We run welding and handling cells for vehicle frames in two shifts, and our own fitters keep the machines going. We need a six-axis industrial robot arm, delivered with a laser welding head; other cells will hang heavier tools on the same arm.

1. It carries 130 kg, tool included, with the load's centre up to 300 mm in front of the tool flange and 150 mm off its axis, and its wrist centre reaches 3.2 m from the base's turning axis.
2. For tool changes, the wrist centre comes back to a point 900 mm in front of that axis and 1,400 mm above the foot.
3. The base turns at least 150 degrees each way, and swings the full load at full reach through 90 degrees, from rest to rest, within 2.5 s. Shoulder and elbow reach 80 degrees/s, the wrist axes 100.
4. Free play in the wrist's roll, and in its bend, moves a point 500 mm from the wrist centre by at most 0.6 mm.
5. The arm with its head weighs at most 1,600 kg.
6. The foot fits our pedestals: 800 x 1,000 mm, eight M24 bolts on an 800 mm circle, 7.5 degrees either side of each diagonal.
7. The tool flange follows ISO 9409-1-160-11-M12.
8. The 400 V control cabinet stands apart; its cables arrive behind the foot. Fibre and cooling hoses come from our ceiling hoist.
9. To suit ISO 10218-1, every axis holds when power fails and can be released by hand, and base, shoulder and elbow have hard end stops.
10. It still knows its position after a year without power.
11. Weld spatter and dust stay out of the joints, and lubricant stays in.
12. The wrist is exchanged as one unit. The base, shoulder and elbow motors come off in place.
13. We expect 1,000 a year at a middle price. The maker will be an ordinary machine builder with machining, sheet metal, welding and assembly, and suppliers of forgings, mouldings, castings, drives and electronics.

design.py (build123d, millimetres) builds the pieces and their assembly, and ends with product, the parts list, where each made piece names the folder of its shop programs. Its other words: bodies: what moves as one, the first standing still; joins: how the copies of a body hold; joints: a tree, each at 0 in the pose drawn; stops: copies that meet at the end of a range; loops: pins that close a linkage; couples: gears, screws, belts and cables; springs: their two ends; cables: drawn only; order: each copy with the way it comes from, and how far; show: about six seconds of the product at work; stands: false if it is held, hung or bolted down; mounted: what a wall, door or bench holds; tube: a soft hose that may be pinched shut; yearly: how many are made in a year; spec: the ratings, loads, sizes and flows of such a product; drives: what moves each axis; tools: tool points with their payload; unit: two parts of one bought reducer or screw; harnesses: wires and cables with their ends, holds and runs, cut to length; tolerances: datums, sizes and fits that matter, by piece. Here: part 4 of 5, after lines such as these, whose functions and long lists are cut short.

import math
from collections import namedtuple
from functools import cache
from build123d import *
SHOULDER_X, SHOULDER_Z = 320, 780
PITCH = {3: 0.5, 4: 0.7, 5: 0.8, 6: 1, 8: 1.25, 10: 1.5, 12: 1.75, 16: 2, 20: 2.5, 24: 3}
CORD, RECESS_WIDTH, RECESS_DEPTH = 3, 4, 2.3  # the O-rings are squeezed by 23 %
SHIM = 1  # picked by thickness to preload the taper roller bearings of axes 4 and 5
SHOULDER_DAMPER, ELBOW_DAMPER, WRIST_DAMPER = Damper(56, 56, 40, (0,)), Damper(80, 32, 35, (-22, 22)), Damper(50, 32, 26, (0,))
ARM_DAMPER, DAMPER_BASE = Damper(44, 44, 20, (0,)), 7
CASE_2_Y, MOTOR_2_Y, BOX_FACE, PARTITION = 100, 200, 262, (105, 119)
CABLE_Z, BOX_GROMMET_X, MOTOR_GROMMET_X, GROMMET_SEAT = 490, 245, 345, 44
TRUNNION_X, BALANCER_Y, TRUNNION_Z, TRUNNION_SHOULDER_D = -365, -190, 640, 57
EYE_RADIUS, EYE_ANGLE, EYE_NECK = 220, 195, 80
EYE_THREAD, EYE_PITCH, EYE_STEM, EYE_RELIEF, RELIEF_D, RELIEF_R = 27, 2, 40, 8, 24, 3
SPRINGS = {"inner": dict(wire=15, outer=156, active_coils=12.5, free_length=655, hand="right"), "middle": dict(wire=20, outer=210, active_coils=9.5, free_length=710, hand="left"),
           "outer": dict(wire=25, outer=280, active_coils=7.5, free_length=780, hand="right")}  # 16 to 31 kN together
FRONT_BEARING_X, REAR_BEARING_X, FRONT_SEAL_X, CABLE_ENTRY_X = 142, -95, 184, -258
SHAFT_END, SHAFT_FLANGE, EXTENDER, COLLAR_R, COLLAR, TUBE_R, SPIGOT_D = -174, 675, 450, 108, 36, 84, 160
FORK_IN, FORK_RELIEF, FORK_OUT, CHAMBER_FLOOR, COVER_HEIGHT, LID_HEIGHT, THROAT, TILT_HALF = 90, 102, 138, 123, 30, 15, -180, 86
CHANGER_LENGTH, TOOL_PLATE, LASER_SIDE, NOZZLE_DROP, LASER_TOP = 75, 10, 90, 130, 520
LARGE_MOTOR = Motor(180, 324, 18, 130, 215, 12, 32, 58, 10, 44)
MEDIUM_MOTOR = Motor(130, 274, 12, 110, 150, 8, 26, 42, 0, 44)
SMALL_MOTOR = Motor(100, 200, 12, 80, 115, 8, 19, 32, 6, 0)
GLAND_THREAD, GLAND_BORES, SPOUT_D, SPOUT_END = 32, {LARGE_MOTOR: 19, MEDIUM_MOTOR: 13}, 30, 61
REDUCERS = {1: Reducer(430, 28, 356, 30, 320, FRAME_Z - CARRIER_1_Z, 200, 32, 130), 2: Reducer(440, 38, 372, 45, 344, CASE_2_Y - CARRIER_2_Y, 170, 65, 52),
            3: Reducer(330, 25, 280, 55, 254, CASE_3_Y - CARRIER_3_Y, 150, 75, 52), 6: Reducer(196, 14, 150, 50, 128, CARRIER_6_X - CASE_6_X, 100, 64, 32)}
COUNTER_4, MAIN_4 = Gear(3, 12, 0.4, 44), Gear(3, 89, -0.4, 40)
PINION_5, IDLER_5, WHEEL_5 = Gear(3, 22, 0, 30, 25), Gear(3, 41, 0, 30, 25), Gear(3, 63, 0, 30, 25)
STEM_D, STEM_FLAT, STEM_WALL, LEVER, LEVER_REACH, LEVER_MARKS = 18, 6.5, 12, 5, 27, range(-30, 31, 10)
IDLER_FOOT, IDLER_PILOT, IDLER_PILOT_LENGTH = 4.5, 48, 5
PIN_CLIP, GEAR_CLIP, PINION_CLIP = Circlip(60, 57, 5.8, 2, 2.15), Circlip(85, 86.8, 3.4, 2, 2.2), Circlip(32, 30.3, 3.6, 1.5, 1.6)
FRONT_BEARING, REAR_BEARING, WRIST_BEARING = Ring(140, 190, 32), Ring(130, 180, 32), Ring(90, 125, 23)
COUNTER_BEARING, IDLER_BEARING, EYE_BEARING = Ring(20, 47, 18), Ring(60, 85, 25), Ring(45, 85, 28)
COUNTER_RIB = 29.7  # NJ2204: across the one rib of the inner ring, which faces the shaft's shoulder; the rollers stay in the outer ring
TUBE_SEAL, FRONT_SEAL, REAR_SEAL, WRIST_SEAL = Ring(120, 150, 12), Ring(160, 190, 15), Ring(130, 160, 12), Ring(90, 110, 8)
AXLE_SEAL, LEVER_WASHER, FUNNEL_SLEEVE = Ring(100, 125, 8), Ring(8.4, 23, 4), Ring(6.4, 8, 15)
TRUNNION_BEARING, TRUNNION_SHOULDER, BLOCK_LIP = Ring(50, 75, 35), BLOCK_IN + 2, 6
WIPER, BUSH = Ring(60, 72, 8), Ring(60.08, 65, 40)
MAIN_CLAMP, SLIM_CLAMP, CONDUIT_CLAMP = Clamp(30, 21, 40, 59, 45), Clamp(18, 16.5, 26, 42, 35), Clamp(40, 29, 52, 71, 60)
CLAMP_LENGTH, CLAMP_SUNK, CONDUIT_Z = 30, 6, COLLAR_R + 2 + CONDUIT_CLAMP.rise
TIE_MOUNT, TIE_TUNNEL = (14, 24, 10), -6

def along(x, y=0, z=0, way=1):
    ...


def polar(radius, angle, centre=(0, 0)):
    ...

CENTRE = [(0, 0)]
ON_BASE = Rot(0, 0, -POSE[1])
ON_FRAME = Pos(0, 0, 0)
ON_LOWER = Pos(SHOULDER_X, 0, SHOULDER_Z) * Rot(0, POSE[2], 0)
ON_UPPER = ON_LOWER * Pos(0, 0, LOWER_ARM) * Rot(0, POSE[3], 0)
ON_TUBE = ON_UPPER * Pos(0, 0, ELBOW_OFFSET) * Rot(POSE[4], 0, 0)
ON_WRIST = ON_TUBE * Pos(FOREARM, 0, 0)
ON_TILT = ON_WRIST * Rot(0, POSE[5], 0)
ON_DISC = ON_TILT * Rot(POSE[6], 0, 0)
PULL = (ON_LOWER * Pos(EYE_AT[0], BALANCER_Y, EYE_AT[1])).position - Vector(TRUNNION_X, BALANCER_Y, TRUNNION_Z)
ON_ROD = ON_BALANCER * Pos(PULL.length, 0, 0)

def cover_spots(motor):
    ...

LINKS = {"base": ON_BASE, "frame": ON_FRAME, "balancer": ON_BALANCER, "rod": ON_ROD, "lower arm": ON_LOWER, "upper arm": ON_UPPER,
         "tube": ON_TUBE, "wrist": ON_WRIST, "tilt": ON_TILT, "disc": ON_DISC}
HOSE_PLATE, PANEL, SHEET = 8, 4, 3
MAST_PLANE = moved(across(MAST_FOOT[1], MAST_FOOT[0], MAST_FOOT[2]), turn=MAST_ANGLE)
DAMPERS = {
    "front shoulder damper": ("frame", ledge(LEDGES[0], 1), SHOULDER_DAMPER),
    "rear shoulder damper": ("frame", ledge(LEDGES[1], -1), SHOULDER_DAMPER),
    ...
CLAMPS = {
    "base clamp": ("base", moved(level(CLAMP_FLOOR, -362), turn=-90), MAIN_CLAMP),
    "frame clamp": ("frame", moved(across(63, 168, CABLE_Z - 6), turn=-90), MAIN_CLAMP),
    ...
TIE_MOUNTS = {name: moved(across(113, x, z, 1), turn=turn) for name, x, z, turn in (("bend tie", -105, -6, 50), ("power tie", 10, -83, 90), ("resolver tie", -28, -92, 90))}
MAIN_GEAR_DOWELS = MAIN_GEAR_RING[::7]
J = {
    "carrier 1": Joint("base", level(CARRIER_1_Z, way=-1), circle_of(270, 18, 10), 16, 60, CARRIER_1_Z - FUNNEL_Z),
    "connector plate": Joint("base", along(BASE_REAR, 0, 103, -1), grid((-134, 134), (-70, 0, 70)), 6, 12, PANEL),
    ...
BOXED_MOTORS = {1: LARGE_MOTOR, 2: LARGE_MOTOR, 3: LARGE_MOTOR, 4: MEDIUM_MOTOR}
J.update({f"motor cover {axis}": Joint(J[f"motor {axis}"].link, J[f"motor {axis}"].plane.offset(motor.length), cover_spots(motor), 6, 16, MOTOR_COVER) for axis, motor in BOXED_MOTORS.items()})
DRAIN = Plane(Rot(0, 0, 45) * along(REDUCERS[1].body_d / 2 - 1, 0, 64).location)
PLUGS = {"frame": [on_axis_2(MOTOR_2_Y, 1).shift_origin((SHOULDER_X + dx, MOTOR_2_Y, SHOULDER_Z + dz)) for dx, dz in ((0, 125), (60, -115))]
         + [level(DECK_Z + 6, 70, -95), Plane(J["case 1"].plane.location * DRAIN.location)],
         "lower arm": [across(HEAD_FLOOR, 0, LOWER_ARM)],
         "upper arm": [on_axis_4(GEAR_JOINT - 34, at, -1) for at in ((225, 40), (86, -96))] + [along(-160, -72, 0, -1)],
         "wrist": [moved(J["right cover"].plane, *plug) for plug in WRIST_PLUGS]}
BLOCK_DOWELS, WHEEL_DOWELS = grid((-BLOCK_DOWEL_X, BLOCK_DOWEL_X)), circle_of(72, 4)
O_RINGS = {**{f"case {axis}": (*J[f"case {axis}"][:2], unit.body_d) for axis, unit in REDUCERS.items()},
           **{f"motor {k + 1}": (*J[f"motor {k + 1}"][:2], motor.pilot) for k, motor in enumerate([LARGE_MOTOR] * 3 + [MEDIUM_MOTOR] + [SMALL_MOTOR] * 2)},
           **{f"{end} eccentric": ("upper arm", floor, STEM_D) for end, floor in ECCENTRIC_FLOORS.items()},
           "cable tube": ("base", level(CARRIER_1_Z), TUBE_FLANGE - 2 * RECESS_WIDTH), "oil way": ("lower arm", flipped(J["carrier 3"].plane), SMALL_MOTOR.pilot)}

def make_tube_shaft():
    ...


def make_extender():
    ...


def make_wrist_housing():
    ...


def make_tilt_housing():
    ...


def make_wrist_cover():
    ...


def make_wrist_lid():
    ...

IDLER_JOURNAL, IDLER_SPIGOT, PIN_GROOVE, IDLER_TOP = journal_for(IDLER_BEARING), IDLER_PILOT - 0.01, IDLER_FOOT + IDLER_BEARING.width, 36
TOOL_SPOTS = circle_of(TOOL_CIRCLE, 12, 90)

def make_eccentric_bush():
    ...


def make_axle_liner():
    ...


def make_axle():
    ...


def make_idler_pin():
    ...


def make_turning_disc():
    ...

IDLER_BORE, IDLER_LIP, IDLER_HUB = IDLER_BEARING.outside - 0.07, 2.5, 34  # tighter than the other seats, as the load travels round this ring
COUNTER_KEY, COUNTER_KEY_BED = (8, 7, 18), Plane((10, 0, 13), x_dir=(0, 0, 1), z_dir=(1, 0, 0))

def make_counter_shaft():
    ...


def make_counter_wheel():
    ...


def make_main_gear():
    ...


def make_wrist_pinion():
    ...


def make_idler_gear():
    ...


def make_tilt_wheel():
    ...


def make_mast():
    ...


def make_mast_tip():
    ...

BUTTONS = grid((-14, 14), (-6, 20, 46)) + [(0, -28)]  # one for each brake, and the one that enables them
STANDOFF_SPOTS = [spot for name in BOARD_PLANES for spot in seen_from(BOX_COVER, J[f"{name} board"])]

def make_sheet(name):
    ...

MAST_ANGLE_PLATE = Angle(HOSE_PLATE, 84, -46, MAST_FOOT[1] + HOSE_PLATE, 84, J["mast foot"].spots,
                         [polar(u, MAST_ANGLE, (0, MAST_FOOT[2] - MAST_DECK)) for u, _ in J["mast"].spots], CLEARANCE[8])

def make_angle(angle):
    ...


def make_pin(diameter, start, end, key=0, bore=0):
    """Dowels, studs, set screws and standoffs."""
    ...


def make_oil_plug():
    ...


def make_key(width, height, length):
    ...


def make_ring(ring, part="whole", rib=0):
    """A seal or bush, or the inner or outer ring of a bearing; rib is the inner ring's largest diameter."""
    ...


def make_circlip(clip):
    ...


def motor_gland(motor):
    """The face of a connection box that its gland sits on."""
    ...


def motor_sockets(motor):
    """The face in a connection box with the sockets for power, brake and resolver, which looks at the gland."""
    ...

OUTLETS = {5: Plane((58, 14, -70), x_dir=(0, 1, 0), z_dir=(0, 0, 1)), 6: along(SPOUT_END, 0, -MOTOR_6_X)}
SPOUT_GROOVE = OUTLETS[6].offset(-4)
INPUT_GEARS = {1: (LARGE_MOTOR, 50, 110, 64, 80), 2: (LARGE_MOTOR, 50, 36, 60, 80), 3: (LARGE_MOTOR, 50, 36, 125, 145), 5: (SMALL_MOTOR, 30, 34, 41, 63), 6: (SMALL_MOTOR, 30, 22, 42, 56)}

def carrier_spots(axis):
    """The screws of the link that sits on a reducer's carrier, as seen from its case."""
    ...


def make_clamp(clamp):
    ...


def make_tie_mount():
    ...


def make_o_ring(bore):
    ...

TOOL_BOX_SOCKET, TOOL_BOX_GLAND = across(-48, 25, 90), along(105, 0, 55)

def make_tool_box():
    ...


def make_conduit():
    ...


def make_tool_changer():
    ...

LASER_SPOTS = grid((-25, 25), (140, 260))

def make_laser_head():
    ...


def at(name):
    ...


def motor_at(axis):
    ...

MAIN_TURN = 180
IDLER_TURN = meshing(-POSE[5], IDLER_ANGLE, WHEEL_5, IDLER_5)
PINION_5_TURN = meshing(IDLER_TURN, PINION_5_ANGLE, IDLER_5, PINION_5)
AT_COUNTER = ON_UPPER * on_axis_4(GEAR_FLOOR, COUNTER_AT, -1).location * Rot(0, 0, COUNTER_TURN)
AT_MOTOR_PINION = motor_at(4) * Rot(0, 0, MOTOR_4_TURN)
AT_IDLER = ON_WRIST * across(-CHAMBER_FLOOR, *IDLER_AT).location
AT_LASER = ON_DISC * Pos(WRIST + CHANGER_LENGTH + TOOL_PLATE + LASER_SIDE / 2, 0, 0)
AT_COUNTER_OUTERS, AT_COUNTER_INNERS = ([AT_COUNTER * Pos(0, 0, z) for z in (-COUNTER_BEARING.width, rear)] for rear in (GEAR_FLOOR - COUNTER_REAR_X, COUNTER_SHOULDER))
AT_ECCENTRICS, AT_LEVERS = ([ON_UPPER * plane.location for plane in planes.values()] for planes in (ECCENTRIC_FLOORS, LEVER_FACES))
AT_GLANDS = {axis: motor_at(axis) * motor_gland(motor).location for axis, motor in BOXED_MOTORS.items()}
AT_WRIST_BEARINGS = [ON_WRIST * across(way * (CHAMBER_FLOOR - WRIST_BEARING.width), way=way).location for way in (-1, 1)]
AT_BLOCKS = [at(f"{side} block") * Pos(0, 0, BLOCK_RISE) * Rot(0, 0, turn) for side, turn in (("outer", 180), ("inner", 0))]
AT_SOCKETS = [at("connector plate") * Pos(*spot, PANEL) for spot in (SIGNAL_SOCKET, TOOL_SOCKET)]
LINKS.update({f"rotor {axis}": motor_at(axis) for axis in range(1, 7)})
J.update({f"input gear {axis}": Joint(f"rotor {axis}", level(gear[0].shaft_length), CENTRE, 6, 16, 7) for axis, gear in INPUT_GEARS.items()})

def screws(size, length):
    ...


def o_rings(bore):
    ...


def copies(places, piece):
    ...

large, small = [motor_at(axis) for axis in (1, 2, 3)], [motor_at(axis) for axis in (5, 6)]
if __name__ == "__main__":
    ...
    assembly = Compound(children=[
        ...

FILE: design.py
        AT_COUNTER * make_counter_shaft(),  # Counter shaft-1
        AT_COUNTER * make_counter_wheel(),  # Counter wheel-1
        AT_COUNTER * COUNTER_KEY_BED.location * make_key(*COUNTER_KEY),  # Counter key-1
        *copies(AT_ECCENTRICS, make_eccentric_bush()),  # Eccentric bush
        *copies(AT_LEVERS, make_sheet("setting lever")),  # Setting lever
        *copies([place * Pos(0, 0, LEVER) for place in AT_LEVERS], make_pin(LEVER_WASHER.outside, 0, LEVER_WASHER.width, bore=LEVER_WASHER.bore)),  # Lever washer
        *copies(AT_COUNTER_OUTERS, make_ring(COUNTER_BEARING, "outer", COUNTER_RIB)),  # Counter bearing outer
        *copies(AT_COUNTER_INNERS, make_ring(COUNTER_BEARING, "inner", COUNTER_RIB)),  # Counter bearing inner
        ON_TUBE * along(REAR_BEARING_X, way=-1).location * Rot(0, 0, MAIN_TURN) * make_main_gear(),  # Main gear-1
        *copies([at("main gear") * Pos(*spot, -11) for spot in MAIN_GEAR_DOWELS], make_pin(8, 0, 20)),  # Gear dowel
        at("main gear") * Pos(0, 0, -SHIM) * make_sheet("roll shim"),  # Roll shim-1
        at("mast foot") * make_angle(MAST_ANGLE_PLATE),  # Mast foot-1
        ON_UPPER * MAST_PLANE.location * make_mast(),  # Mast-1
        at("mast tip") * make_mast_tip(),  # Mast tip-1
        at("tool box") * make_tool_box(),  # Tool box-1
        ON_TUBE * make_tube_shaft(),  # Tube shaft-1
        at("tube plate") * make_sheet("tube plate"),  # Tube plate-1
        ON_TUBE * make_extender(),  # Extender-1
        ON_TUBE * along(SHAFT_FLANGE - 2, 0, CONDUIT_Z).location * make_conduit(),  # Conduit-1
        ON_WRIST * make_wrist_housing(),  # Wrist housing-1
        at("right cover") * make_wrist_cover(),  # Wrist cover-1
        at("left cover") * make_wrist_lid(),  # Wrist lid-1
        at("cartridge") * Pos(0, 0, 14) * Rot(0, 0, PINION_5_TURN) * make_wrist_pinion(),  # Wrist pinion-1
        at("idler") * make_idler_pin(),  # Idler pin-1
        AT_IDLER * Pos(0, 0, IDLER_FOOT) * make_ring(IDLER_BEARING, "inner"),  # Idler bearing inner-1
        AT_IDLER * Pos(0, 0, IDLER_FOOT) * make_ring(IDLER_BEARING, "outer"),  # Idler bearing outer-1
        AT_IDLER * Pos(0, 0, IDLER_FOOT - IDLER_LIP) * Rot(0, 0, IDLER_TURN) * make_idler_gear(),  # Idler gear-1
        AT_IDLER * Pos(0, 0, PIN_GROOVE) * make_circlip(PIN_CLIP),  # Pin circlip-1
        AT_IDLER * Pos(0, 0, PIN_GROOVE) * make_circlip(GEAR_CLIP),  # Gear circlip-1
        at("cartridge") * Pos(0, 0, 14 + PINION_5.width) * make_circlip(PINION_CLIP),  # Pinion circlip-1
        *copies(AT_WRIST_BEARINGS, make_ring(WRIST_BEARING, "outer")),  # Wrist bearing outer
        *copies(AT_WRIST_BEARINGS, make_ring(WRIST_BEARING, "inner")),  # Wrist bearing inner
        *copies([place * Pos(0, 0, -9) for place in AT_WRIST_BEARINGS], make_ring(WRIST_SEAL)),  # Wrist seal
        at("wheel 5") * make_tilt_wheel(),  # Tilt wheel-1
        *copies([at("wheel 5") * Pos(*spot, -10) for spot in WHEEL_DOWELS], make_pin(8, 0, 20)),  # Wheel dowel
        at("axle") * make_sheet("tilt shim"),  # Tilt shim-1
        at("axle") * make_axle(),  # Axle-1
        AT_WRIST_BEARINGS[1] * Pos(0, 0, WRIST_BEARING.width + 1) * make_ring(AXLE_SEAL),  # Axle seal-1
        at("axle") * make_axle_liner(),  # Axle liner-1
        small[1] * SPOUT_GROOVE.location * make_o_ring(SPOUT_D),  # O-ring 30x3-1
        ON_TILT * make_tilt_housing(),  # Tilt housing-1
        at("disc") * make_turning_disc(),  # Turning disc-1
        at("changer") * Pos(*TOOL_SPOTS[0], -14) * make_pin(12, 0, 24),  # Tool dowel-1
        at("changer") * make_tool_changer(),  # Tool changer-1
        at("tool plate") * make_sheet("tool plate"),  # Tool plate-1
        AT_LASER * make_laser_head(),  # Laser head-1
        *copies([LINKS[link] * plane.location for link, planes in PLUGS.items() for plane in planes], make_oil_plug()),  # Oil plug
        *copies([at(name) for name, clamp in CLAMPS.items() if clamp[2] == MAIN_CLAMP], make_clamp(MAIN_CLAMP)),  # Main clamp
        *copies([at(name) for name, clamp in CLAMPS.items() if clamp[2] == SLIM_CLAMP], make_clamp(SLIM_CLAMP)),  # Slim clamp
        *copies([at(name) for name, clamp in CLAMPS.items() if clamp[2] == CONDUIT_CLAMP], make_clamp(CONDUIT_CLAMP)),  # Conduit clamp
        *copies([at(name) for name in TIE_MOUNTS], make_tie_mount()),  # Tie mount
        *o_rings(18),  # O-ring 18x3
        *o_rings(80),  # O-ring 80x3
        *o_rings(110),  # O-ring 110x3
        *o_rings(130),  # O-ring 130x3
        *o_rings(142),  # O-ring 142x3
        *o_rings(150),  # O-ring 150x3
        *o_rings(280),  # O-ring 280x3
        *o_rings(356),  # O-ring 356x3
        *o_rings(372),  # O-ring 372x3
        *screws(3, 8),  # Screw M3x8
        *screws(4, 10),  # Screw M4x10
        *screws(6, 12),  # Screw M6x12
        *screws(6, 16),  # Screw M6x16
        *screws(6, 25),  # Screw M6x25
        *screws(6, 35),  # Screw M6x35
        *screws(6, 45),  # Screw M6x45
        *screws(6, 60),  # Screw M6x60
        *screws(8, 14),  # Screw M8x14
        *screws(8, 20),  # Screw M8x20
        *screws(8, 25),  # Screw M8x25
        *screws(8, 40),  # Screw M8x40
        *screws(8, 50),  # Screw M8x50
        *screws(10, 16),  # Screw M10x16
        *screws(10, 25),  # Screw M10x25
        *screws(10, 70),  # Screw M10x70
        *screws(12, 30),  # Screw M12x30
        *screws(12, 40),  # Screw M12x40
        *screws(12, 45),  # Screw M12x45
        *screws(12, 50),  # Screw M12x50
        *screws(12, 60),  # Screw M12x60
        *screws(12, 90),  # Screw M12x90
        *screws(16, 60),  # Screw M16x60
    ])


# The product
ORANGE, STEEL, DARK = "#e4531f paint", "steel", "blackened steel"
IRON, LIGHT_ALLOY, WROUGHT, MILD, C45 = "ductile iron", "aluminium A356", "aluminium 6061-T6", "mild steel S235", "steel C45"
STRUCTURAL, SPRING_STEEL, ACETAL = "structural steel S355", "spring steel", "acetal (POM)"
GEAR_STEEL, TEMPERED, SHAFTING = "case-hardening steel 16MnCr5", "alloy steel 42CrMo4", "hardened shaft steel"
STEEL_DENSITY = 0.00785  # g/mm3
MOTORS = {1: ("Large", 1), 2: ("Large", 2), 3: ("Large", 3), 4: ("Roll", 1), 5: ("Bend", 1), 6: ("Turn", 1)}
MOTOR_KINDS = {"Large": (LARGE_MOTOR, "AC servo motor 400 V 23 A, 35 Nm, 90 Nm peak, 4000 rpm, with 24 V brake, resolver and connection box", (15500, 7000, 3200, 300)),
               "Roll": (MEDIUM_MOTOR, "AC servo motor 400 V 6.5 A, 17 Nm, 45 Nm peak, 2000 rpm, with 24 V brake, resolver and connection box", (7600, 3100, 1500, 200)),
               "Bend": (SMALL_MOTOR, "AC servo motor 400 V 4.5 A, 6.4 Nm, 18 Nm peak, 4000 rpm, with 24 V brake and resolver, potted leads forward", (3900, 1400, 700, 100)),
               "Turn": (SMALL_MOTOR, "AC servo motor 400 V 4.5 A, 6.4 Nm, 18 Nm peak, 4000 rpm, with 24 V brake and resolver, potted leads sideways", (3900, 1400, 700, 100))}
GEARBOXES = {1: ("hollow cycloidal reducer 3100 Nm 200:1 with main bearings, seal and drain port, flanged to order", 200, (30000, 50000, 1800)),
             2: ("cycloidal reducer 7000 Nm 260:1 with main bearings and seal, flanged to order", 260, (24000, 66000, 700)),
             3: ("cycloidal reducer 4900 Nm 260:1 with main bearings and seal, flanged to order", 260, (13000, 42000, 1600)),
             5: ("right-angle bevel and planetary reducer cartridge 380 Nm 65:1 with splined shaft, built to order", 65, (6500, 1500, 200)),
             6: ("cycloidal reducer 600 Nm 121:1 with main bearings and seal, greased for life, flanged to order", 121, (3500, 7000, 150))}
DAMPER_TITLES = {SHOULDER_DAMPER: "Shoulder damper", ELBOW_DAMPER: "Elbow damper", WRIST_DAMPER: "Wrist damper", ARM_DAMPER: "Damper"}
CHAIN = ["base", "frame", "lower arm", "upper arm", "tube", "tilt", "disc"]
X, Y, Z = (1, 0, 0), (0, 1, 0), (0, 0, 1)


def spot(place, x=0, y=0, z=0):
    return [round(v, 3) for v in (place * Pos(x, y, z)).position]


def way(place, direction=Z, sign=1):
    return [round(sign * v, 6) for v in (place * Pos(*direction)).position - place.position]


def numbered(piece, count):
    return [f"{piece}-{k + 1}" for k in range(count)]


def motor_part(axis, part):
    return f"{MOTORS[axis][0]} {part}-{MOTORS[axis][1]}"


def screws_of(name):
    """The names of a joint's screws."""
    kind = (J[name].size, J[name].length)
    owners = [other for other, j in J.items() if (j.size, j.length) == kind for _ in j.spots]
    return [f"Screw M{kind[0]}x{kind[1]}-{k + 1}" for k, owner in enumerate(owners) if owner == name]


def clamp_copy(name):
    kind = CLAMPS[name][2]
    title = {MAIN_CLAMP: "Main", SLIM_CLAMP: "Slim", CONDUIT_CLAMP: "Conduit"}[kind]
    return f"{title} clamp-{[other for other, clamp in CLAMPS.items() if clamp[2] == kind].index(name) + 1}"


def tie_mount_copy(name):
    return f"Tie mount-{list(TIE_MOUNTS).index(name) + 1}"


def damper_copy(name):
    kind = DAMPERS[name][2]
    return f"{DAMPER_TITLES[kind]}-{[other for other, damper in DAMPERS.items() if damper[2] == kind].index(name) + 1}"


def plugs_of(link):
    return [f"Oil plug-{k + 1}" for k, owner in enumerate(owner for owner, planes in PLUGS.items() for _ in planes) if owner == link]


def o_ring_copy(name):
    bore = O_RINGS[name][2]
    return f"O-ring {bore}x{CORD}-{[other for other, ring in O_RINGS.items() if ring[2] == bore].index(name) + 1}"


def small_parts(*links):
    return [*[copy for name, j in J.items() if j.link in links for copy in screws_of(name) + ([clamp_copy(name)] if name in CLAMPS else [])],
            *[damper_copy(name) for name, damper in DAMPERS.items() if damper[0] in links],
            *[plug for link in links for plug in plugs_of(link)], *[o_ring_copy(name) for name, ring in O_RINGS.items() if ring[0] in links]]


def made(name, material, finish, **more):
    return {name: {"folder": name.lower().replace(" ", "_"), "material": material, "finish": finish, **more}}


def bought(name, what, finish, material="steel", **more):
    return {name: {"bought": what, "finish": finish, "material": material, **more}}


def threads(spots, size, top, depth, male=False, pitch=0):
    return [{"male": male, "d": size, "pitch": pitch or PITCH[size], "from": [*p, top], "to": [*p, top - depth]} for p in spots]


def port(plane, size, depth, pitch):
    """A thread that enters at the plane."""
    return {"male": False, "d": size, "pitch": pitch, "from": spot(plane.location), "to": spot(plane.location, z=-depth)}


def bearing(name, what, ring):
    return {f"{name} {part}": {"bought": f"{what} {ring.bore}x{ring.outside}x{ring.width}", "finish": STEEL, "material": "steel"} for part in ("inner", "outer")}


def seal(name, ring, what="radial shaft seal NBR"):
    return bought(name, f"{what} {ring.bore}x{ring.outside}x{ring.width}", "black rubber", "rubber NBR")


def ground_gear(name, gear, body):
    return bought(name, f"case-hardened spur gear {body}, module {gear.module}, {gear.teeth} teeth, {gear.pressure} degrees, {gear.width} wide, flanks ground to ISO 1328 grade 4", STEEL, GEAR_STEEL)


def peened_spring(which):
    wire, outer, coils, length, hand = SPRINGS[which].values()
    grams = math.pi ** 2 / 4 * wire ** 2 * (outer - wire) * (coils + 1.5) * STEEL_DENSITY
    return bought(f"{which.title()} spring", f"compression spring DIN 2096 {wire}x{outer - wire}x{length}, {coils} active coils, {hand}-hand, ground 51CrV4 bar, shot-peened and preset, ends ground",
                  DARK, SPRING_STEEL, grams=round(grams))


def motor_pieces(kind):
    motor, what, grams = MOTOR_KINDS[kind]
    box = [*threads(cover_spots(motor), 6, -motor.length, -14), port(motor_gland(motor), GLAND_THREAD, 13, 1.5)] if motor.room else []
    return {**bought(f"{kind} motor", what, ORANGE, grams=grams[0], threads=box),
            **bought(f"{kind} rotor", what, STEEL, grams=grams[1], threads=threads(CENTRE * bool(motor.key), 6, motor.shaft_length, 24)),
            **bought(f"{kind} brake", what, DARK, grams=grams[2]), **bought(f"{kind} resolver", what, "copper", grams=grams[3])}


def gearbox_pieces(axis):
    what, _, grams = GEARBOXES[axis]
    spots, size, depth = carrier_spots(axis) if axis in REDUCERS else ([], 0, 0)
    return {**bought(f"Gearbox {axis} case", what, ORANGE if spots else DARK, grams=grams[0], threads=[port(DRAIN, 16, 16, PITCH[16])] * (axis == 1)),
            **bought(f"Gearbox {axis} carrier", what, ORANGE if spots else STEEL, grams=grams[1], threads=spots and threads(spots, size, REDUCERS[axis].output, depth)),
            **bought(f"Gearbox {axis} input gear", what, STEEL, grams=grams[2])}


def put(names, place, travel, direction=Z, sign=1):
    return {"put": [names] if isinstance(names, str) else names, "from": way(place, direction, sign), "travel": travel}


def fasten(name):
    return put(screws_of(name), at(name), J[name].length + 25)


def fasten_between(name):
    """Screws between two flanges come in from the side."""
    return [{"put": [screw], "path": [way(at(name), Z, J[name].length + 5), way(at(name), (*p, 0))]} for screw, p in zip(screws_of(name), J[name].spots)]


def mount(names, name, travel=40, sign=1):
    """Puts a piece on its joint's face, and then the joint's screws."""
    return [put(names, at(name), travel, sign=sign), fasten(name)]


def clamps(*names):
    return [step for name in names for step in mount(clamp_copy(name), name, 25)]


def damper_steps(link):
    return [step for name, damper in DAMPERS.items() if damper[0] == link for step in mount(damper_copy(name), name)]


def group(name, first, *steps):
    return {"group": name, "steps": [{"put": [first] if isinstance(first, str) else first}, *steps]}


def rings(name, k=1):
    return [f"{name} outer-{k}", f"{name} inner-{k}"]


def lay_o_ring(name, travel=220):
    link, face, _ = O_RINGS[name]
    return put(o_ring_copy(name), LINKS[link] * face.location, travel)


def eccentric_steps(end, k):
    """A bush takes its bearing's outer ring on the bench, backed on its shoulder, and is then pushed into its seat."""
    return [group(f"{end} bush", f"Eccentric bush-{k}", put(f"Counter bearing outer-{k}", AT_ECCENTRICS[k - 1], 30)),
            lay_o_ring(f"{end} eccentric"), put(f"@{end} bush", AT_ECCENTRICS[k - 1], 120), put(f"Setting lever-{k}", AT_LEVERS[k - 1], 30), *mount(f"Lever washer-{k}", f"{end} lever")]


def motor_steps(axis):
    gear = mount(f"Gearbox {axis} input gear-1", f"input gear {axis}", 70) if axis in INPUT_GEARS else [put("Motor pinion-1", AT_MOTOR_PINION, 40), put("Cross pin-1", AT_MOTOR_PINION, 110, X)]
    outlet = [put(motor_part(axis, "gland"), AT_GLANDS[axis], 30)] if axis in AT_GLANDS else [put("O-ring 30x3-1", motor_at(axis), 20, X)] * (axis == 6)
    return [group(f"motor {axis}", [motor_part(axis, part) for part in ("motor", "rotor", "brake", "resolver")], *gear, *outlet), lay_o_ring(f"motor {axis}"), *mount(f"@motor {axis}", f"motor {axis}", 220)]


def gearbox_steps(axis, *more):
    return [lay_o_ring(f"case {axis}"), *mount([f"Gearbox {axis} case-1", f"Gearbox {axis} carrier-1", *more], f"case {axis}", 220)]


def hinge(name, on, moves, place, direction=Z, **more):
    return {"name": name, "type": "hinge", "on": on, "moves": moves, "at": spot(place), "axis": way(place, direction), **more}


def stroke(axis_2):
    """How far the balancer's rod stands out beyond its place as drawn."""
    return math.dist(polar(EYE_RADIUS, EYE_ANGLE - axis_2, (SHOULDER_X, SHOULDER_Z)), (TRUNNION_X, TRUNNION_Z)) - PULL.length


# Wiring
# Cables side by side, their mm2, and amps at the rated torque of the axis. Motors 2 and 3 have two thin cables, crimped in pairs, as a thick one would not bear the bends of axes 1 and 3.
MOTOR_LEADS = {1: (1, 2.5, 12.5), 2: (2, 2.5, 22), 3: (2, 1.5, 15.5), 4: (1, 1, 6.5), 5: (1, 0.75, 4.5), 6: (1, 0.75, 4.5)}
BRAKE_AMPS = {1: 1, 2: 1, 3: 1, 4: 0.6, 5: 0.5, 6: 0.5}
BRAKE_SUPPLY = {"+24B": (25, "red"), "RELEASE": (26, "black"), "0V": (27, "blue"), "WATCH": (28, "white")}  # pins of the power socket
SCREEN = "clear"  # the sleeve of a screen's drain wire
RESOLVER_CABLE, RESOLVER_COLUMNS = "6x0.14 screened robot cable", 11
# Sealed metal plug pairs (IP67; those for power are rated for 630 V) under the wrist lid: x, z, and the angle at which the main harness leaves
WRIST_PLUG_KINDS = {"power": ("M12 power 6", 18), "resolver": ("M8 8", 11)}
WRIST_PAIRS = {("power", 5): (-183, 58, 18), ("resolver", 5): (-180, 38, 18), ("power", 6): (-100, -55, 155), ("resolver", 6): (-108, -70, 155)}
SERIAL_NETS, SIGNAL_COLOURS = ("+24V", "TXP", "RXP", "PE", "GND", "TXN", "RXN", "PE"), ("white", "green", "grey", "brown", "yellow", "pink", "blue", "red")


def resolver_pins(axis):
    """The nets of a resolver's three twisted pairs and of its screen, and their pins on the measurement board."""
    place, bank = (axis - 1) % 3, "AB"[axis > 3]
    pins = [3 * place + 1 + row + k for row in (0, RESOLVER_COLUMNS) for k in range(3)]
    return list(zip((f"EXC{bank}P", f"SIN{axis}", f"COS{axis}", f"EXC{bank}N", "GND", "GND", "PE"), [*pins, (10, 11, 21)[place]]))


def signal_cores(pins, amps):
    """Three twisted pairs and the screen."""
    return [[net, str(pin), str(k + 1), colour, amps] for k, ((net, pin), colour) in enumerate(zip(pins, (*SIGNAL_COLOURS[:6], SCREEN)))]


def motor_cables(axis):
    """Power, brake and resolver cable of one motor, each in its own jacket from end to end."""
    (count, size, amps), first, boxed = MOTOR_LEADS[axis], 4 * axis - 3, axis in BOXED_MOTORS
    phases = [[f"{phase}{axis}", str(first + k), str(k + 1), colour, amps / count] for k, (phase, colour) in enumerate(zip("UVW", ("brown", "black", "grey")))]
    plus, minus, earth = "124" if boxed else "456"  # the wrist's pairs are M-coded to IEC 61076-2-111: their sixth contact is the leading earth
    return [*[{"kind": f"4x{size} screened robot cable 600 V", "from": "power", "to": f"power {axis}", "cores": [*phases, ["PE", str(first + 3), earth, "green-yellow", 0]]}] * count,
            {"kind": "2x0.5 robot cable 600 V", "from": "brakes", "to": f"brake {axis}" if boxed else f"power {axis}",
             "cores": [[f"BRAKE{axis}", str(axis), plus, "red", BRAKE_AMPS[axis]], ["0V", str(axis + 6), minus, "blue", BRAKE_AMPS[axis]]]},
            {"kind": RESOLVER_CABLE, "from": "arm resolvers" if axis < 4 else "wrist resolvers", "to": f"resolver {axis}", "cores": signal_cores(resolver_pins(axis), 0.05)}]


def box_ends(axis):
    """The three plugs in a motor's sealed connection box; those for power and brake are rated for 600 V."""
    face = motor_at(axis) * motor_sockets(BOXED_MOTORS[axis]).location
    return {f"{what} {axis}": {"on": motor_part(axis, "motor"), **plug, "at": spot(face, u), "out": way(face), "row": way(face, X), "fitted_in_place": True}
            for what, plug, u in (("power", {"by": "Powerpole 2x2", "mm2": 6}, 0), ("brake", {"by": "Mini-Fit 2x1"}, 18), ("resolver", {"by": "Micro-Fit 2x4"}, -19))}


def wrist_plug(what, axis, sign):
    """One half of a plug pair under the wrist lid: that of the main harness (1), or that on the motor's lead (-1)."""
    (x, z, angle), (plug, diameter) = WRIST_PAIRS[what, axis], WRIST_PLUG_KINDS[what]
    place = ON_WRIST * Pos(x, FORK_RELIEF + 8 + diameter / 2, z) * Rot(0, -angle, 0)
    return {"on": "Wrist housing-1", "by": plug, "at": spot(place), "out": way(place, X, sign), "row": way(place), "keyed": "coding rib",
            "mates": f"Motor {axis} {what}.plug" if sign > 0 else f"Main.{what} {axis}"}


def tied(name, rise):
    return {name: {"tie": tie_mount_copy(name), "at": spot(at(name), 0, TIE_TUNNEL, TIE_MOUNT[2] + rise), "along": way(at(name), Y)}}


def motor_lead(what, axis, offset, *way_to_plug):
    """The lead that a wrist motor comes with. Those of motor 6 wind up with axis 5: they are fine single cores, the resolver's in twisted pairs,
    loose in earthed copper braids, and a tie keeps their twist from the plug."""
    power, brake, resolver = ([[net, pin, pin, colour, amps] for net, _, pin, colour, amps in cable["cores"]] for cable in motor_cables(axis))
    cores, cable, single, rise = {"power": (power + brake, "6x0.75 screened robot cable 600 V", "0.75 mm2 flex 600 V", 4.5), "resolver": (resolver, RESOLVER_CABLE, "0.14 mm2 flex", 4)}[what]
    outlet, via = motor_at(axis) * OUTLETS[axis].location, ["motor", *way_to_plug, "plug"]
    lead = {"name": f"Motor {axis} {what}", "ends": {"motor": {"on": motor_part(axis, "motor"), "by": "lead", "at": spot(outlet, offset), "out": way(outlet), "row": way(outlet, Y)},
                                                     "plug": wrist_plug(what, axis, -1)}}
    if axis == 5:
        return {**lead, "after": "@motor 5", "runs": [via], "cables": [{"kind": cable, "from": "motor", "to": "plug", "cores": cores}]}
    return {**lead, "after": "Axle liner-1", "holds": tied(f"{what} tie", rise), "runs": [sleeved(*via, cover="grey braid")],
            "wires": [[net, f"motor.{pin}", f"plug.{pin}", f"{single} {colour}", amps] for net, pin, _, colour, amps in cores]}


def panel_end(socket, kind, place, depth, **more):
    return {"on": "Connector plate-1", "drawn": socket, "by": kind, "at": spot(place, z=-depth), "out": way(place, Z, -1), "fitted_in_place": True, **more}


def holds(*names):
    return {name: {"by": clamp_copy(name), "at": spot(at(name), z=CLAMPS[name][2].rise), "along": way(at(name), Y)} for name in names}


def led(place, *points):
    return [spot(place, *p) for p in points]


def sleeved(*via, cover="sleeve"):
    return {"via": list(via), "cover": cover}


MAIN_HARNESS = {
    "name": "Main", "after": "@hose plate",
    "ends": {"power": panel_end("Power socket-1", "heavy-duty 31", at("power socket"), PANEL, amps=40), "signal": panel_end("Round socket-1", "M23 12", AT_SOCKETS[0], 12),
             "earth": {"on": screws_of("earth")[0], "by": "ring M6", "at": spot(at("earth")), "out": way(ON_BASE, X, -1)},
             "box earth": {"on": screws_of("box earth")[0], "by": "ring M4", "at": spot(at("box earth")), "out": list(X)},
             **{name: end for axis in BOXED_MOTORS for name, end in box_ends(axis).items()}, **{f"{what} {axis}": wrist_plug(what, axis, 1) for what, axis in WRIST_PAIRS},
             **{name: {"board": f"{board} board-1", "ref": ref, "keyed": "coding rib"} for name, board, ref in (
                 ("arm resolvers", "Measurement", "J1"), ("wrist resolvers", "Measurement", "J2"), ("serial", "Measurement", "J3"), ("brakes", "Brake", "J1"), ("brake supply", "Brake", "J2"))}},

    "holds": {**holds("base clamp", "frame clamp", "motor clamp", "window clamp", "hub clamp", "head clamp", "elbow clamp", "rear clamp", "wrist clamp"), **tied("bend tie", 7),
              "branch": {"at": [198, 42, CABLE_Z - 6], "along": list(X)}, "box": {"at": [BOX_GROMMET_X, PARTITION[1] + 8, CABLE_Z], "along": list(Y)},
              **{f"gland {axis}": {"by": motor_part(axis, "gland"), "at": spot(place, z=7), "along": way(place)} for axis, place in AT_GLANDS.items()}},
    "runs": [["power", 128, "base clamp"], ["signal", 160, "base clamp"], ["power", 135, "earth"],
             # Through axis 1 the cables lie loose in a wide braid that takes the rubbing, with a bow in the base that shares their twist.
             sleeved("base clamp", 980, *led(ON_BASE, (-280, 30, 72), (-215, 100, 35), (-120, 115, 35), (-30, 65, 80), (15, 10, 170), (20, 0, 260), (0, 15, 390)), [70, 35, 484], "frame clamp", cover="braid"),
             sleeved("frame clamp", 30, "branch"),
             ["branch", 116, [232, 56, CABLE_Z], "box"],
             *[["box", length, end] for end, length in (("arm resolvers", 220), ("wrist resolvers", 220), ("serial", 205), ("brakes", 175), ("brake supply", 170))], ["serial", 190, "box earth"],
             sleeved("branch", 680, [320, 80, 492], [MOTOR_GROMMET_X, 185, CABLE_Z + 7], [340, 262, 550], [240, 235, 605], "motor clamp", 420, [-30, 290, 610], [-90, 350, 660], [-150, 300, 712], "gland 1", cover="orange sleeve"),
             sleeved("branch", 725, [325, 75, 478], [MOTOR_GROMMET_X, 185, CABLE_Z - 7], [335, 400, 490], "gland 2", cover="orange sleeve"),
             sleeved("branch", 136, "window clamp", 795, [272, -200, 490], [280, -285, 600], *led(ON_LOWER, (0, -275, 60)), "hub clamp", 735, "head clamp",
                     1100, *led(ON_LOWER, (-35, -292, 1240)), *led(ON_UPPER, (0, -320, 170), (80, -185, 340)), "elbow clamp"),
             sleeved("elbow clamp", 930, *led(ON_UPPER, (20, 140, 372), (160, 265, 375), (265, 325, 220), (245, 345, 50)), "gland 3", cover="orange sleeve"),
             sleeved("elbow clamp", 870, *led(ON_UPPER, (0, 120, 360), (170, 195, 365), (300, 217, 280), (305, 217, 140), (240, 217, 95)), "gland 4"),
             *[[f"gland {axis}", length, end] for axis in BOXED_MOTORS for end, length in zip(box_ends(axis), (114, 125, 130) if axis < 4 else (80, 90, 95))],
             sleeved("elbow clamp", 665, *led(ON_UPPER, (-45, 110, 385), (-150, 210, 410), (-245, 260, 320), (-258, 225, 200)), "rear clamp"),
             ["rear clamp", 1840, *led(ON_TUBE, (-245, 25, -5), (-170, 0, 0), (400, 0, -20)), *led(ON_WRIST, (-700, 25, -5), (-535, 60, -5), (-400, 62, -16), (-315, 85, -20), (-255, 120, -22)), "wrist clamp"],
             ["wrist clamp", 105, "bend tie", 120, *led(ON_WRIST, (-84, 124, 35)), "power 5"], ["bend tie", 110, *led(ON_WRIST, (-90, 122, 30)), "resolver 5"],
             ["wrist clamp", 58, "power 6"], ["wrist clamp", 76, "resolver 6"]],
    "cables": [*[cable for axis in MOTORS for cable in motor_cables(axis)],
               {"kind": "6x0.25 screened robot cable", "from": "serial", "to": "signal", "cores": signal_cores([(SERIAL_NETS[pin - 1], pin) for pin in (1, 2, 3, 5, 6, 7, 4)], 0.3)},
               {"kind": "4x0.75 robot cable 600 V", "from": "power", "to": "brake supply",
                "cores": [[net, str(pin), str(k + 1), colour, 0.01 if net == "WATCH" else sum(BRAKE_AMPS.values())] for k, (net, (pin, colour)) in enumerate(BRAKE_SUPPLY.items())]}],
    "wires": [["PE", "power.31", "earth.1", "4 mm2 green-yellow"], ["PE", "serial.8", "box earth.1", "0.75 mm2 green-yellow"]]}
WRIST_LEADS = [motor_lead("power", 5, 5, 200, *led(ON_WRIST, (-315, 84, 22), (-270, 110, 30))), motor_lead("resolver", 5, -6, 215, *led(ON_WRIST, (-315, 84, 8), (-255, 112, 16))),
               motor_lead("power", 6, 5, 300, *led(ON_WRIST, (2, 105, 5), (45, 141, 8), (88, 135, -25), (65, 128, -68)), "power tie", 80),
               motor_lead("resolver", 6, -6, 305, *led(ON_WRIST, (0, 100, -6), (42, 138, -4), (80, 134, -32), (62, 122, -72), (25, 124, -94)), "resolver tie", 65)]
TOOL_HARNESS = {
    "name": "Tool", "after": "@hose plate",
    "ends": {"base": panel_end("Round socket-2", "M23 12", AT_SOCKETS[1], 12, keyed="insert turned 20 degrees"),
             "box": {"on": "Tool box-1", "by": "M23 12", "at": spot(at("tool box") * TOOL_BOX_SOCKET.location), "out": way(ON_UPPER), "keyed": "insert turned 20 degrees"}},
    "holds": holds(*[name for name in CLAMPS if "hose" in name]),
    "runs": [["base", 120, "base hose clamp"],
             sleeved("base hose clamp", 1400, *led(ON_BASE, (-220, -105, 72), (-80, -195, 55), (70, -190, 40), (120, -80, 45), (25, -25, 120), (0, -25, 240), (0, -32, 400)), [-35, -30, 540], "cheek hose clamp", cover="braid"),
             sleeved("cheek hose clamp", 960, [-30, 10, 830], [-200, 5, 890], [-400, -70, 900], [-480, -230, 915], [-465, -350, 915], "post hose clamp",
                     490, [-300, -415, 785], [-120, -425, 735], "strip hose clamp", 720, [220, -400, 715], *led(ON_LOWER, (85, -310, 60)), "hub hose clamp", 735, "head hose clamp",
                     920, *led(ON_LOWER, (25, -298, 1240)), *led(ON_UPPER, (65, -315, 165), (130, -175, 325)), "elbow hose clamp",
                     435, *led(ON_UPPER, (70, 100, 320), (130, 133, 240), (230, 135, 160)), "box")],
    "cables": [{"kind": kind, "from": "base", "to": "box", "cores": [[f"TOOL{pin}", str(pin), str(pin), colour, amps] for pin, colour in zip(pins, SIGNAL_COLOURS)]}
               for kind, pins, amps in (("4x1.5 screened robot cable", range(1, 5), 8), ("8x0.75 screened robot cable", range(5, 13), 1))]}
BATTERY_HARNESS = {
    "name": "Battery", "after": "Battery-1",
    "ends": {"pack": {"on": "Battery-1", "by": "lead", "at": spot(at("battery"), 0, 30, 21), "out": way(at("battery"))}, "board": {"board": "Measurement board-1", "ref": "J4"}},
    "runs": [["pack", 65, "board"]],
    "wires": [["VBAT", "pack.1", "board.1", "AWG24 red", 0.1], ["GND", "pack.2", "board.2", "AWG24 black", 0.1]]}


def hung(diameter, *legs):
    """A hanging line; each leg is a body and the points that move with it."""
    stations = [(body, point) for body, points in legs for point in points]
    points = [Vector(point) for _, point in stations[:1] + stations + stations[-1:]]
    return {"d": diameter, "finish": "black plastic", "through": [[*station, [round(v, 3) for v in (points[k + 2] - points[k]).normalized()]] for k, station in enumerate(stations)]}


def upright(place, y, *points):
    return led(place, *[(x, y, z) for x, z in points])


# Two ribbed carriers bring fibre and cooling water from the cell to the laser head, which has a spare turn of fibre.
# The hoist holds them to the left of the forearm; that bow gives them 2.6 m, where the head gets 2.53 m from the mast at most
CARRIERS = [
    hung(54, ("upper arm", led(ON_UPPER, (-285, -15, 545), (50, 190, 500), (400, 370, 535), (655, 490, 790), (845, 540, 1080), (1265, 290, 1060))),
         ("disc", upright(AT_LASER, 0, (-20, 700), (0, LASER_TOP)))),
    hung(30, ("upper arm", led(ON_UPPER, (-290, -3, 595), (175, 310, 680), (550, 500, 925), (780, 570, 1135), (1050, 440, 965), (1350, 220, 820))),
         ("disc", upright(AT_LASER, 0, (-70, 580), (-30, LASER_TOP - 40)))),
    hung(12, ("disc", upright(AT_LASER, 0, (24, 490), (130, 525), (225, 465), (150, 395), (24, 440)))),
    hung(5, ("upper arm", led(at("tool box") * TOOL_BOX_GLAND.location, (0, 0, 0), (0, 0, 40)) + led(ON_UPPER, (470, 140, 150))),
         ("tube", led(ON_TUBE, (570, 50, 125)) + upright(ON_TUBE, 0, *[(SHAFT_FLANGE + x, CONDUIT_Z) for x in (-30, 0, 475, 495)])
          + led(ON_WRIST, (-390, 95, 115), (-360, 165, 0), (-320, 105, -135), (-240, 0, -260), (-70, 0, -330))), ("disc", upright(AT_LASER, 0, (-215, -260), (-105, -68))))]

ORDER = [
    {"put": ["Base-1"]}, *clamps("base clamp", "base hose clamp"), fasten("earth"), put("Cable funnel-1", at("funnel"), 220), *mount(numbered("Funnel sleeve", 3), "funnel"),
    put("Cable tube-1", ON_BASE, 30), lay_o_ring("cable tube"),
    group("connectors", "Connector plate-1", *mount("Power socket-1", "power socket"), put(numbered("Round socket", 2), AT_SOCKETS[0], 30), put(numbered("Socket nut", 2), AT_SOCKETS[0], 30, sign=-1)),
    *mount("@connectors", "connector plate"),
    group("frame", "Frame-1", put("Tube seal-1", at("case 1"), 100), *gearbox_steps(1, "Gearbox 1 centre gear-1"), put("Stop pin-1", at("case 1"), 100), put("Set screw-1", ON_FRAME, 40, Y, -1)),
    put("@frame", ON_FRAME, 260), fasten("carrier 1"), *gearbox_steps(2),
    *damper_steps("frame"), *mount("Pointer-1", "pointer"),
    {"put": [clamp_copy("frame clamp")], "path": [[0, -5, 0], [35, 0, -10], [0, -200, 0]]}, fasten("frame clamp"), *clamps("window clamp", "cheek hose clamp", "motor clamp"),
    put(numbered("Grommet", 2), ON_FRAME, 180, Y), fasten("box earth"), *[put(plug, face.location, 30) for plug, face in zip(plugs_of("frame"), PLUGS["frame"])], *motor_steps(1),
    group("upper arm", "Arm housing-1",
          put(rings("Front bearing"), ON_UPPER, 80, X), put("Front seal-1", ON_UPPER, 40, X), put(rings("Rear bearing"), ON_UPPER, 120, X, -1),
          put("Tube shaft-1", ON_UPPER, 420, X), *eccentric_steps("front", 1),
          # The counter shaft's bearings come apart: their inner rings are pressed on at the bench, and slide into the rollers without force.
          group("counter shaft", "Counter shaft-1", put("Counter key-1", AT_COUNTER, 20, X), put("Counter wheel-1", AT_COUNTER, 60, sign=-1),
                put("Counter bearing inner-1", AT_COUNTER, 30, sign=-1), put("Counter bearing inner-2", AT_COUNTER, 30)),
          put("@counter shaft", AT_COUNTER, 100), put(numbered("Gear dowel", 2), AT_COUNTER, 30), put("Roll shim-1", AT_COUNTER, 40), *mount("Main gear-1", "main gear", 120),
          group("gear cover", "Gear cover-1", *eccentric_steps("rear", 2)),
          put(numbered("Cover dowel", 2), AT_COUNTER, 30), *mount("@gear cover", "gear cover", 80), put("Rear seal-1", AT_COUNTER, 40), put(plugs_of("upper arm"), AT_COUNTER, 30),
          *gearbox_steps(3), *motor_steps(3), *motor_steps(4), *clamps("elbow clamp", "elbow hose clamp", "rear clamp"), *mount("Tool box-1", "tool box"),
          *mount("Tube plate-1", "tube plate"), put("Extender-1", ON_TUBE, 40, X), *fasten_between("extender")),
    group("lower arm", "Lower arm-1", *[step for name in ("hub clamp", "hub hose clamp", "head clamp", "head hose clamp") for step in mount(clamp_copy(name), name, 300)], *damper_steps("lower arm")),
    *mount("@lower arm", "carrier 2", 500), lay_o_ring("oil way"), put("@upper arm", ON_LOWER, 300, Y), put(screws_of("carrier 3"), ON_LOWER, 160, Y, -1),
    put(plugs_of("lower arm"), ON_LOWER, 30, Y, -1), *motor_steps(2),
    group("tilt", "Tilt housing-1", *gearbox_steps(6), *motor_steps(6), *mount("Turning disc-1", "disc")),
    group("wrist", "Wrist housing-1", *damper_steps("wrist"), *[step for name in TIE_MOUNTS for step in mount(tie_mount_copy(name), name)],
          *[put(f"{name}-{k + 1}", AT_WRIST_BEARINGS[k], 70) for k in (0, 1) for name in ("Wrist seal", "Wrist bearing outer")],
          # The wrist bearings' cones are pressed on tilt wheel and axle at the bench, up to their shoulders, and go into the cups with them.
          *[group(name, first, put(f"Wrist bearing inner-{k + 1}", AT_WRIST_BEARINGS[k], 50, sign=-1)) for k, (name, first) in enumerate((("tilt wheel", "Tilt wheel-1"), ("axle", "Axle-1")))],
          put("@tilt", ON_WRIST, 320, X), put(numbered("Wheel dowel", 4), at("wheel 5"), 80), *mount("@tilt wheel", "wheel 5", 80),
          put("Tilt shim-1", at("axle"), 80), *mount("@axle", "axle", 80), put("Axle seal-1", at("axle"), 40), put("Axle liner-1", at("axle"), 100),
          *mount(["Gearbox 5 case-1", "Gearbox 5 carrier-1"], "cartridge", 200), put("Wrist pinion-1", AT_IDLER, 50), put("Pinion circlip-1", AT_IDLER, 20),
          group("idler", "Idler gear-1", put(rings("Idler bearing"), AT_IDLER, 50), put("Gear circlip-1", AT_IDLER, 20), put("Idler pin-1", AT_IDLER, 50, sign=-1), put("Pin circlip-1", AT_IDLER, 20)),
          *mount("@idler", "idler", 80),
          *motor_steps(5), *clamps("wrist clamp"), *mount("Wrist cover-1", "right cover")),
    put("@wrist", ON_WRIST, 280, X), *fasten_between("wrist"),
    group("sleeve", "Guide sleeve-1", put("Bush-1", ON_ROD, 60, X, -1), put("Bush-2", ON_ROD, 70, X), put("Wiper-1", ON_ROD, 30, X)),
    group("rod", "Rod eye-1", put(rings("Eye bearing"), ON_ROD, 40, Y, -1), put("Pull rod-1", ON_ROD, 60, X, -1)),
    group("balancer", "Balancer housing-1", *mount("@sleeve", "sleeve", 150), put("@rod", ON_ROD, 600, X), put(["Outer spring-1", "Middle spring-1", "Inner spring-1"], ON_ROD, 560, X, -1),
          *mount("Piston-1", "piston", 120), *mount("Balancer lid-1", "lid"), *mount("Lid cap-1", "lid cap"),
          *[step for k in (0, 1) for step in (group(f"block {k + 1}", f"Trunnion block-{k + 1}", put(rings("Trunnion bearing", k + 1), AT_BLOCKS[k], 60, Y, -1)), put(f"@block {k + 1}", AT_BLOCKS[k], 60, Y))]),
    put(numbered("Block dowel", 4), ON_FRAME, 30), {"put": ["@balancer"], "path": [[0, 0, 7.2], [-700, 0, 0]]},
    fasten("outer block"), fasten("inner block"), *mount("Pivot shaft-1", "pivot", 110),
    group("hose plate", "Hose plate-1", *mount("Hose post-1", "hose post"), *mount("Hose strip-1", "hose strip", sign=-1), *clamps("post hose clamp", "strip hose clamp")), *mount("@hose plate", "hose plate"),
    group("boards", "Box cover-1", put(numbered("Standoff", len(STANDOFF_SPOTS)), at("box cover"), 30), put(numbered("Button cap", len(BUTTONS)), at("box cover"), 20), *mount("Button guard-1", "button guard"),
          *mount("Measurement board-1", "measurement board"), *mount("Brake board-1", "brake board"), *mount("Battery-1", "battery")),
    *mount("@boards", "box cover", 60), *mount("Hatch-1", "hatch"), *mount("Bottom plate-1", "bottom plate"), *mount("Cable cap-1", "cable cap", 90), *mount("Wrist lid-1", "left cover"),
    *[step for axis in BOXED_MOTORS for step in mount(motor_part(axis, "motor cover"), f"motor cover {axis}")], put(plugs_of("wrist"), AT_IDLER, 30),
    *mount("Mast foot-1", "mast foot"), *mount("Mast-1", "mast", sign=-1), *mount("Mast tip-1", "mast tip"),
    group("conduit", "Conduit-1", put("Conduit clamp-1", ON_TUBE, 60, X, -1), put("Conduit clamp-2", ON_TUBE, 80, X)),
    *mount("@conduit", "rear conduit clamp"), fasten("front conduit clamp"),
    put("Tool dowel-1", ON_DISC, 30, X), *mount("Tool changer-1", "changer"), *mount("Tool plate-1", "tool plate"), *mount("Laser head-1", "laser head", sign=-1)]

PRESSED = [
    ("Tube seal-1", "Frame-1"), ("Grommet-1", "Frame-1"), ("Grommet-2", "Frame-1"),
    *[pair for k in (1, 2) for pair in zip(rings("Trunnion bearing", k), (f"Trunnion block-{k}", "Balancer housing-1"))],
    *[(copy, "Box cover-1") for copy in numbered("Standoff", len(STANDOFF_SPOTS)) + numbered("Button cap", len(BUTTONS))],
    ("Bush-1", "Guide sleeve-1"), ("Bush-2", "Guide sleeve-1"), ("Wiper-1", "Guide sleeve-1"), ("Eye bearing outer-1", "Rod eye-1"),
    *[(copy, "Arm housing-1") for copy in ("Front bearing outer-1", "Rear bearing outer-1", "Front seal-1", "Cover dowel-1", "Cover dowel-2")],
    ("Counter bearing outer-1", "Eccentric bush-1"), ("Counter bearing outer-2", "Eccentric bush-2"), ("Axle liner-1", "Axle-1"), ("Idler bearing inner-1", "Idler pin-1"),
    ("Rear seal-1", "Gear cover-1"), ("Front bearing inner-1", "Tube shaft-1"), ("Rear bearing inner-1", "Tube shaft-1"),
    *[(copy, "Counter shaft-1") for copy in ("Counter bearing inner-1", "Counter bearing inner-2", "Counter wheel-1", "Counter key-1")],
    ("Gear dowel-1", "Tube shaft-1"), ("Gear dowel-2", "Tube shaft-1"), ("Cross pin-1", "Roll rotor-1"), ("Wrist pinion-1", "Gearbox 5 carrier-1"), ("Idler bearing outer-1", "Idler gear-1"),
    *[(copy, "Wrist housing-1") for copy in ("Wrist bearing outer-1", "Wrist bearing outer-2", "Wrist seal-1", "Wrist seal-2", "Axle seal-1")],
    ("Wrist bearing inner-1", "Tilt wheel-1"), ("Wrist bearing inner-2", "Axle-1"), ("Tool dowel-1", "Turning disc-1"),
    *[(copy, "Frame-1") for copy in numbered("Block dowel", 4)], *[(copy, "Tilt housing-1") for copy in numbered("Wheel dowel", 4)]]

product = {
    "name": "Six-axis industrial robot, 130 kg at 3.2 m, with laser head",
    "yearly": 1000,
    "pieces": {
        **{k: v for name in ("Base", "Frame", "Lower arm", "Arm housing", "Tube shaft", "Extender", "Wrist housing", "Tilt housing", "Balancer housing", "Trunnion block")
           for k, v in made(name, IRON, ORANGE).items()},
        **made("Motor pinion", GEAR_STEEL, STEEL), **made("Counter wheel", GEAR_STEEL, STEEL),
        **ground_gear("Counter shaft", COUNTER_4, "on its shaft"), **ground_gear("Main gear", MAIN_4, "with hub"),
        **ground_gear("Wrist pinion", PINION_5, "with spline ISO 14 8x32x38"), **ground_gear("Idler gear", IDLER_5, "with bearing seat"), **ground_gear("Tilt wheel", WHEEL_5, "with journal"),
        **made("Gear cover", LIGHT_ALLOY, ORANGE), **made("Cable cap", LIGHT_ALLOY, ORANGE), **made("Wrist cover", LIGHT_ALLOY, ORANGE), **made("Wrist lid", LIGHT_ALLOY, ORANGE),
        **made("Cable tube", C45, DARK), **made("Stop pin", C45, ORANGE), **made("Eccentric bush", C45, DARK), **made("Axle", C45, DARK), **made("Idler pin", TEMPERED, DARK),
        **made("Turning disc", C45, "nickel"), **made("Piston", C45, DARK), **made("Guide sleeve", C45, ORANGE), **made("Pivot shaft", TEMPERED, ORANGE),
        **made("Lid cap", WROUGHT, ORANGE), **made("Axle liner", ACETAL, "white plastic"), **made("Cable funnel", ACETAL, "white plastic"),
        **made("Pull rod", SHAFTING, "chrome", threads=[port(along(-EYE_NECK), EYE_THREAD, EYE_STEM + 4, EYE_PITCH)]),
        **made("Rod eye", TEMPERED, ORANGE, threads=[{**port(along(-EYE_NECK - EYE_RELIEF), EYE_THREAD, EYE_STEM - EYE_RELIEF, EYE_PITCH), "male": True}]),
        **{k: v for which in SPRINGS for k, v in peened_spring(which).items()},
        **made("Connector plate", MILD, "zinc steel"), **made("Hatch", MILD, "zinc steel"), **made("Box cover", MILD, ORANGE), **made("Balancer lid", MILD, ORANGE),
        **made("Hose plate", STRUCTURAL, "black paint"), **made("Hose post", STRUCTURAL, "zinc steel"), **made("Tube plate", MILD, "black paint"), **made("Mast foot", STRUCTURAL, "zinc steel"),
        **made("Bottom plate", MILD, "zinc steel"), **made("Setting lever", STRUCTURAL, "zinc steel"), **made("Hose strip", STRUCTURAL, "black paint"),
        **made("Roll shim", SPRING_STEEL, STEEL), **made("Tilt shim", SPRING_STEEL, STEEL),
        **made("Pointer", MILD, "dark grey paint"), **made("Button guard", MILD, ORANGE), **made("Tool plate", WROUGHT, "aluminium"), **made("Mast", WROUGHT, "aluminium"),
        **made("Mast tip", WROUGHT, "aluminium"), **made("Measurement board", "FR4", "green"), **made("Brake board", "FR4", "green"),
        **{k: v for kind in MOTOR_KINDS for k, v in motor_pieces(kind).items()},
        **{k: v for axis in GEARBOXES for k, v in gearbox_pieces(axis).items()},
        **bought("Gearbox 1 centre gear", GEARBOXES[1][0], STEEL, grams=6000),
        **bearing("Front bearing", "taper roller bearing 32928", FRONT_BEARING), **bearing("Rear bearing", "taper roller bearing 32926", REAR_BEARING),
        **bearing("Wrist bearing", "taper roller bearing 32918", WRIST_BEARING), **bearing("Counter bearing", "cylindrical roller bearing NJ2204 C3", COUNTER_BEARING),
        **bearing("Idler bearing", "double-row cylindrical roller bearing NNC4912 C4", IDLER_BEARING), **bearing("Eye bearing", "sealed spherical roller bearing BS2-2209", EYE_BEARING),
        **bearing("Trunnion bearing", "sealed maintenance-free spherical plain bearing with PTFE fabric GE50-UK-2RS", TRUNNION_BEARING), **seal("Axle seal", AXLE_SEAL),
        **seal("Tube seal", TUBE_SEAL), **seal("Front seal", FRONT_SEAL), **seal("Rear seal", REAR_SEAL), **seal("Wrist seal", WRIST_SEAL), **seal("Wiper", WIPER, "rod wiper seal NBR"),
        **bought("Bush", "wrapped bronze plain bush 60x65x40", "bronze", "phosphor bronze"),
        **bought("Counter key", "parallel key DIN 6885 A 8x7x18", STEEL), **bought("Lever washer", "hardened thick washer DIN 6340 8.4x23x4", DARK),
        **bought("Funnel sleeve", "compression limiter 6.4x8x15", "zinc steel"),
        **{k: v for name, standard, clip in (("Pin", "DIN 471", PIN_CLIP), ("Gear", "for bores, of flat wire, SB", GEAR_CLIP), ("Pinion", "DIN 471", PINION_CLIP))
           for k, v in bought(f"{name} circlip", f"circlip {standard} {clip.seat}x{clip.thickness}", DARK, SPRING_STEEL, flexible=True).items()},
        **bought("Oil plug", "screw plug M16 with bonded sealing ring", ORANGE, threads=threads(CENTRE, 16, 0, 12, True)),
        **{k: v for damper, title in DAMPER_TITLES.items() for k, v in bought(
            title, f"polyurethane buffer {damper.width}x{damper.length}x{damper.height} on a steel base", "black rubber", grams=round(damper.width * damper.length * (damper.height + 20) / 860)).items()},
        **bought("Large motor cover", "connection box cover with gasket, for servo motor size 180", ORANGE, "aluminium"),
        **bought("Roll motor cover", "connection box cover with gasket, for servo motor size 130", ORANGE, "aluminium"),
        **{k: v for kind in ("Large", "Roll") for k, v in bought(
            f"{kind} gland", "EMC cable gland M32x1.5 with a multiple sealing insert", ORANGE, "brass", threads=threads(CENTRE, GLAND_THREAD, 0, 10, True, 1.5)).items()},
        **{k: v for title, clamp in (("Main", MAIN_CLAMP), ("Slim", SLIM_CLAMP), ("Conduit", CONDUIT_CLAMP))
           for k, v in bought(f"{title} clamp", f"two-shell cable clamp DIN 3015, bore {clamp.bore}", "black plastic", "PA6").items()},
        **bought("Tie mount", "screw-on saddle for cable ties up to 4.8 wide", "black plastic", "PA6"),
        **bought("Grommet", "split cable grommet 44 x 36", "black rubber", "rubber NBR"), **bought("Button cap", "silicone push-button boot 14", "black rubber", "silicone"),
        **bought("Power socket", "heavy-duty panel socket size 24B with earthed screen frame, three modules of 4 poles 40 A 830 V and three of 6 poles 16 A 500 V", "dark grey paint", "aluminium", grams=480),
        **bought("Round socket", "M23 panel socket, 12 poles", "nickel", "brass", grams=60, threads=threads(CENTRE, 20, 0, 12, True, 1.5)),
        **bought("Socket nut", "gland lock nut M20x1.5", "nickel", "brass", threads=threads(CENTRE, 20, 4, 4, pitch=1.5)),
        **bought("Battery", "lithium thionyl chloride primary battery pack 7.2 V 7 Ah with fuse and lead", "black plastic", "ABS", grams=90),
        **bought("Tool box", "junction box for the tool's supply and signals, with M23 socket and cable gland", "light grey paint", "aluminium", grams=1200),
        **bought("Conduit", "corrugated conduit 40, 475 long", "black plastic", "PA6", grams=200),
        **bought("Tool changer", "tool changer with crash guard for ISO 9409-1-160", "black paint", "aluminium", grams=4000, threads=threads(J["tool plate"].spots, 8, CHANGER_LENGTH, 20)),
        **bought("Laser head", "fibre laser welding head with camera and cross jet", "aluminium", "aluminium", grams=8000,
                 threads=[{"male": False, "d": 8, "pitch": PITCH[8], "from": [-LASER_SIDE / 2, *p], "to": [20 - LASER_SIDE / 2, *p]} for p in LASER_SPOTS]),
        "Set screw": {"bought": "ISO4026 M10x20"}, "Gear dowel": {"bought": "ISO2338 8x20"}, "Standoff": {"bought": "STANDOFF M3x16"},
        "Cover dowel": {"bought": "ISO2338 8x20"}, "Wheel dowel": {"bought": "ISO2338 8x20"}, "Tool dowel": {"bought": "ISO2338 12x24"}, "Block dowel": {"bought": "ISO2338 12x24"},
        "Cross pin": {"bought": "ISO2338 5x24"}, **{f"O-ring {bore}x{CORD}": {"bought": f"ORING {bore}x{CORD}", "material": "rubber NBR"} for bore in (SPOUT_D, *[ring[2] for ring in O_RINGS.values()])},
        # Screws are of class 12.9, and go in with thread locker; their names can't say so
        **{f"Screw M{j.size}x{j.length}": {"bought": f"ISO4762 M{j.size}x{j.length}", "finish": ORANGE if j.size >= 12 else "zinc steel"} for j in J.values()}},
    "bodies": {
        "base": ["Base-1", "Connector plate-1", "Hatch-1", "Bottom plate-1", "Power socket-1", *numbered("Round socket", 2), *numbered("Socket nut", 2), "Cable tube-1", "Gearbox 1 carrier-1",
                 "Cable funnel-1", *numbered("Funnel sleeve", 3), *small_parts("base")],
        "frame": ["Frame-1", "Tube seal-1", "Stop pin-1", "Set screw-1", "Gearbox 1 case-1", "Gearbox 2 case-1", "Pointer-1", "Box cover-1", "Button guard-1", "Measurement board-1", "Brake board-1",
                  "Battery-1", *numbered("Standoff", len(STANDOFF_SPOTS)), *numbered("Button cap", len(BUTTONS)), *numbered("Grommet", 2), "Hose plate-1", "Hose post-1", "Hose strip-1", *numbered("Trunnion block", 2), *numbered("Block dowel", 4),
                  *numbered("Trunnion bearing outer", 2), *[motor_part(axis, part) for axis in (1, 2) for part in ("motor", "motor cover", "gland", "brake", "resolver")], *small_parts("frame")],
        "lower arm": ["Lower arm-1", "Gearbox 2 carrier-1", "Gearbox 3 carrier-1", "Pivot shaft-1", "Eye bearing inner-1", *small_parts("lower arm")],
        "upper arm": ["Arm housing-1", "Gearbox 3 case-1", "Gear cover-1", *numbered("Cover dowel", 2), "Cable cap-1", "Front bearing outer-1", "Rear bearing outer-1", "Front seal-1", "Rear seal-1",
                      *numbered("Counter bearing outer", 2), *numbered("Eccentric bush", 2), *numbered("Setting lever", 2), *numbered("Lever washer", 2), "Mast foot-1", "Mast-1", "Mast tip-1", "Tool box-1",
                      *[motor_part(axis, part) for axis in (3, 4) for part in ("motor", "motor cover", "gland", "brake", "resolver")], *small_parts("upper arm")],
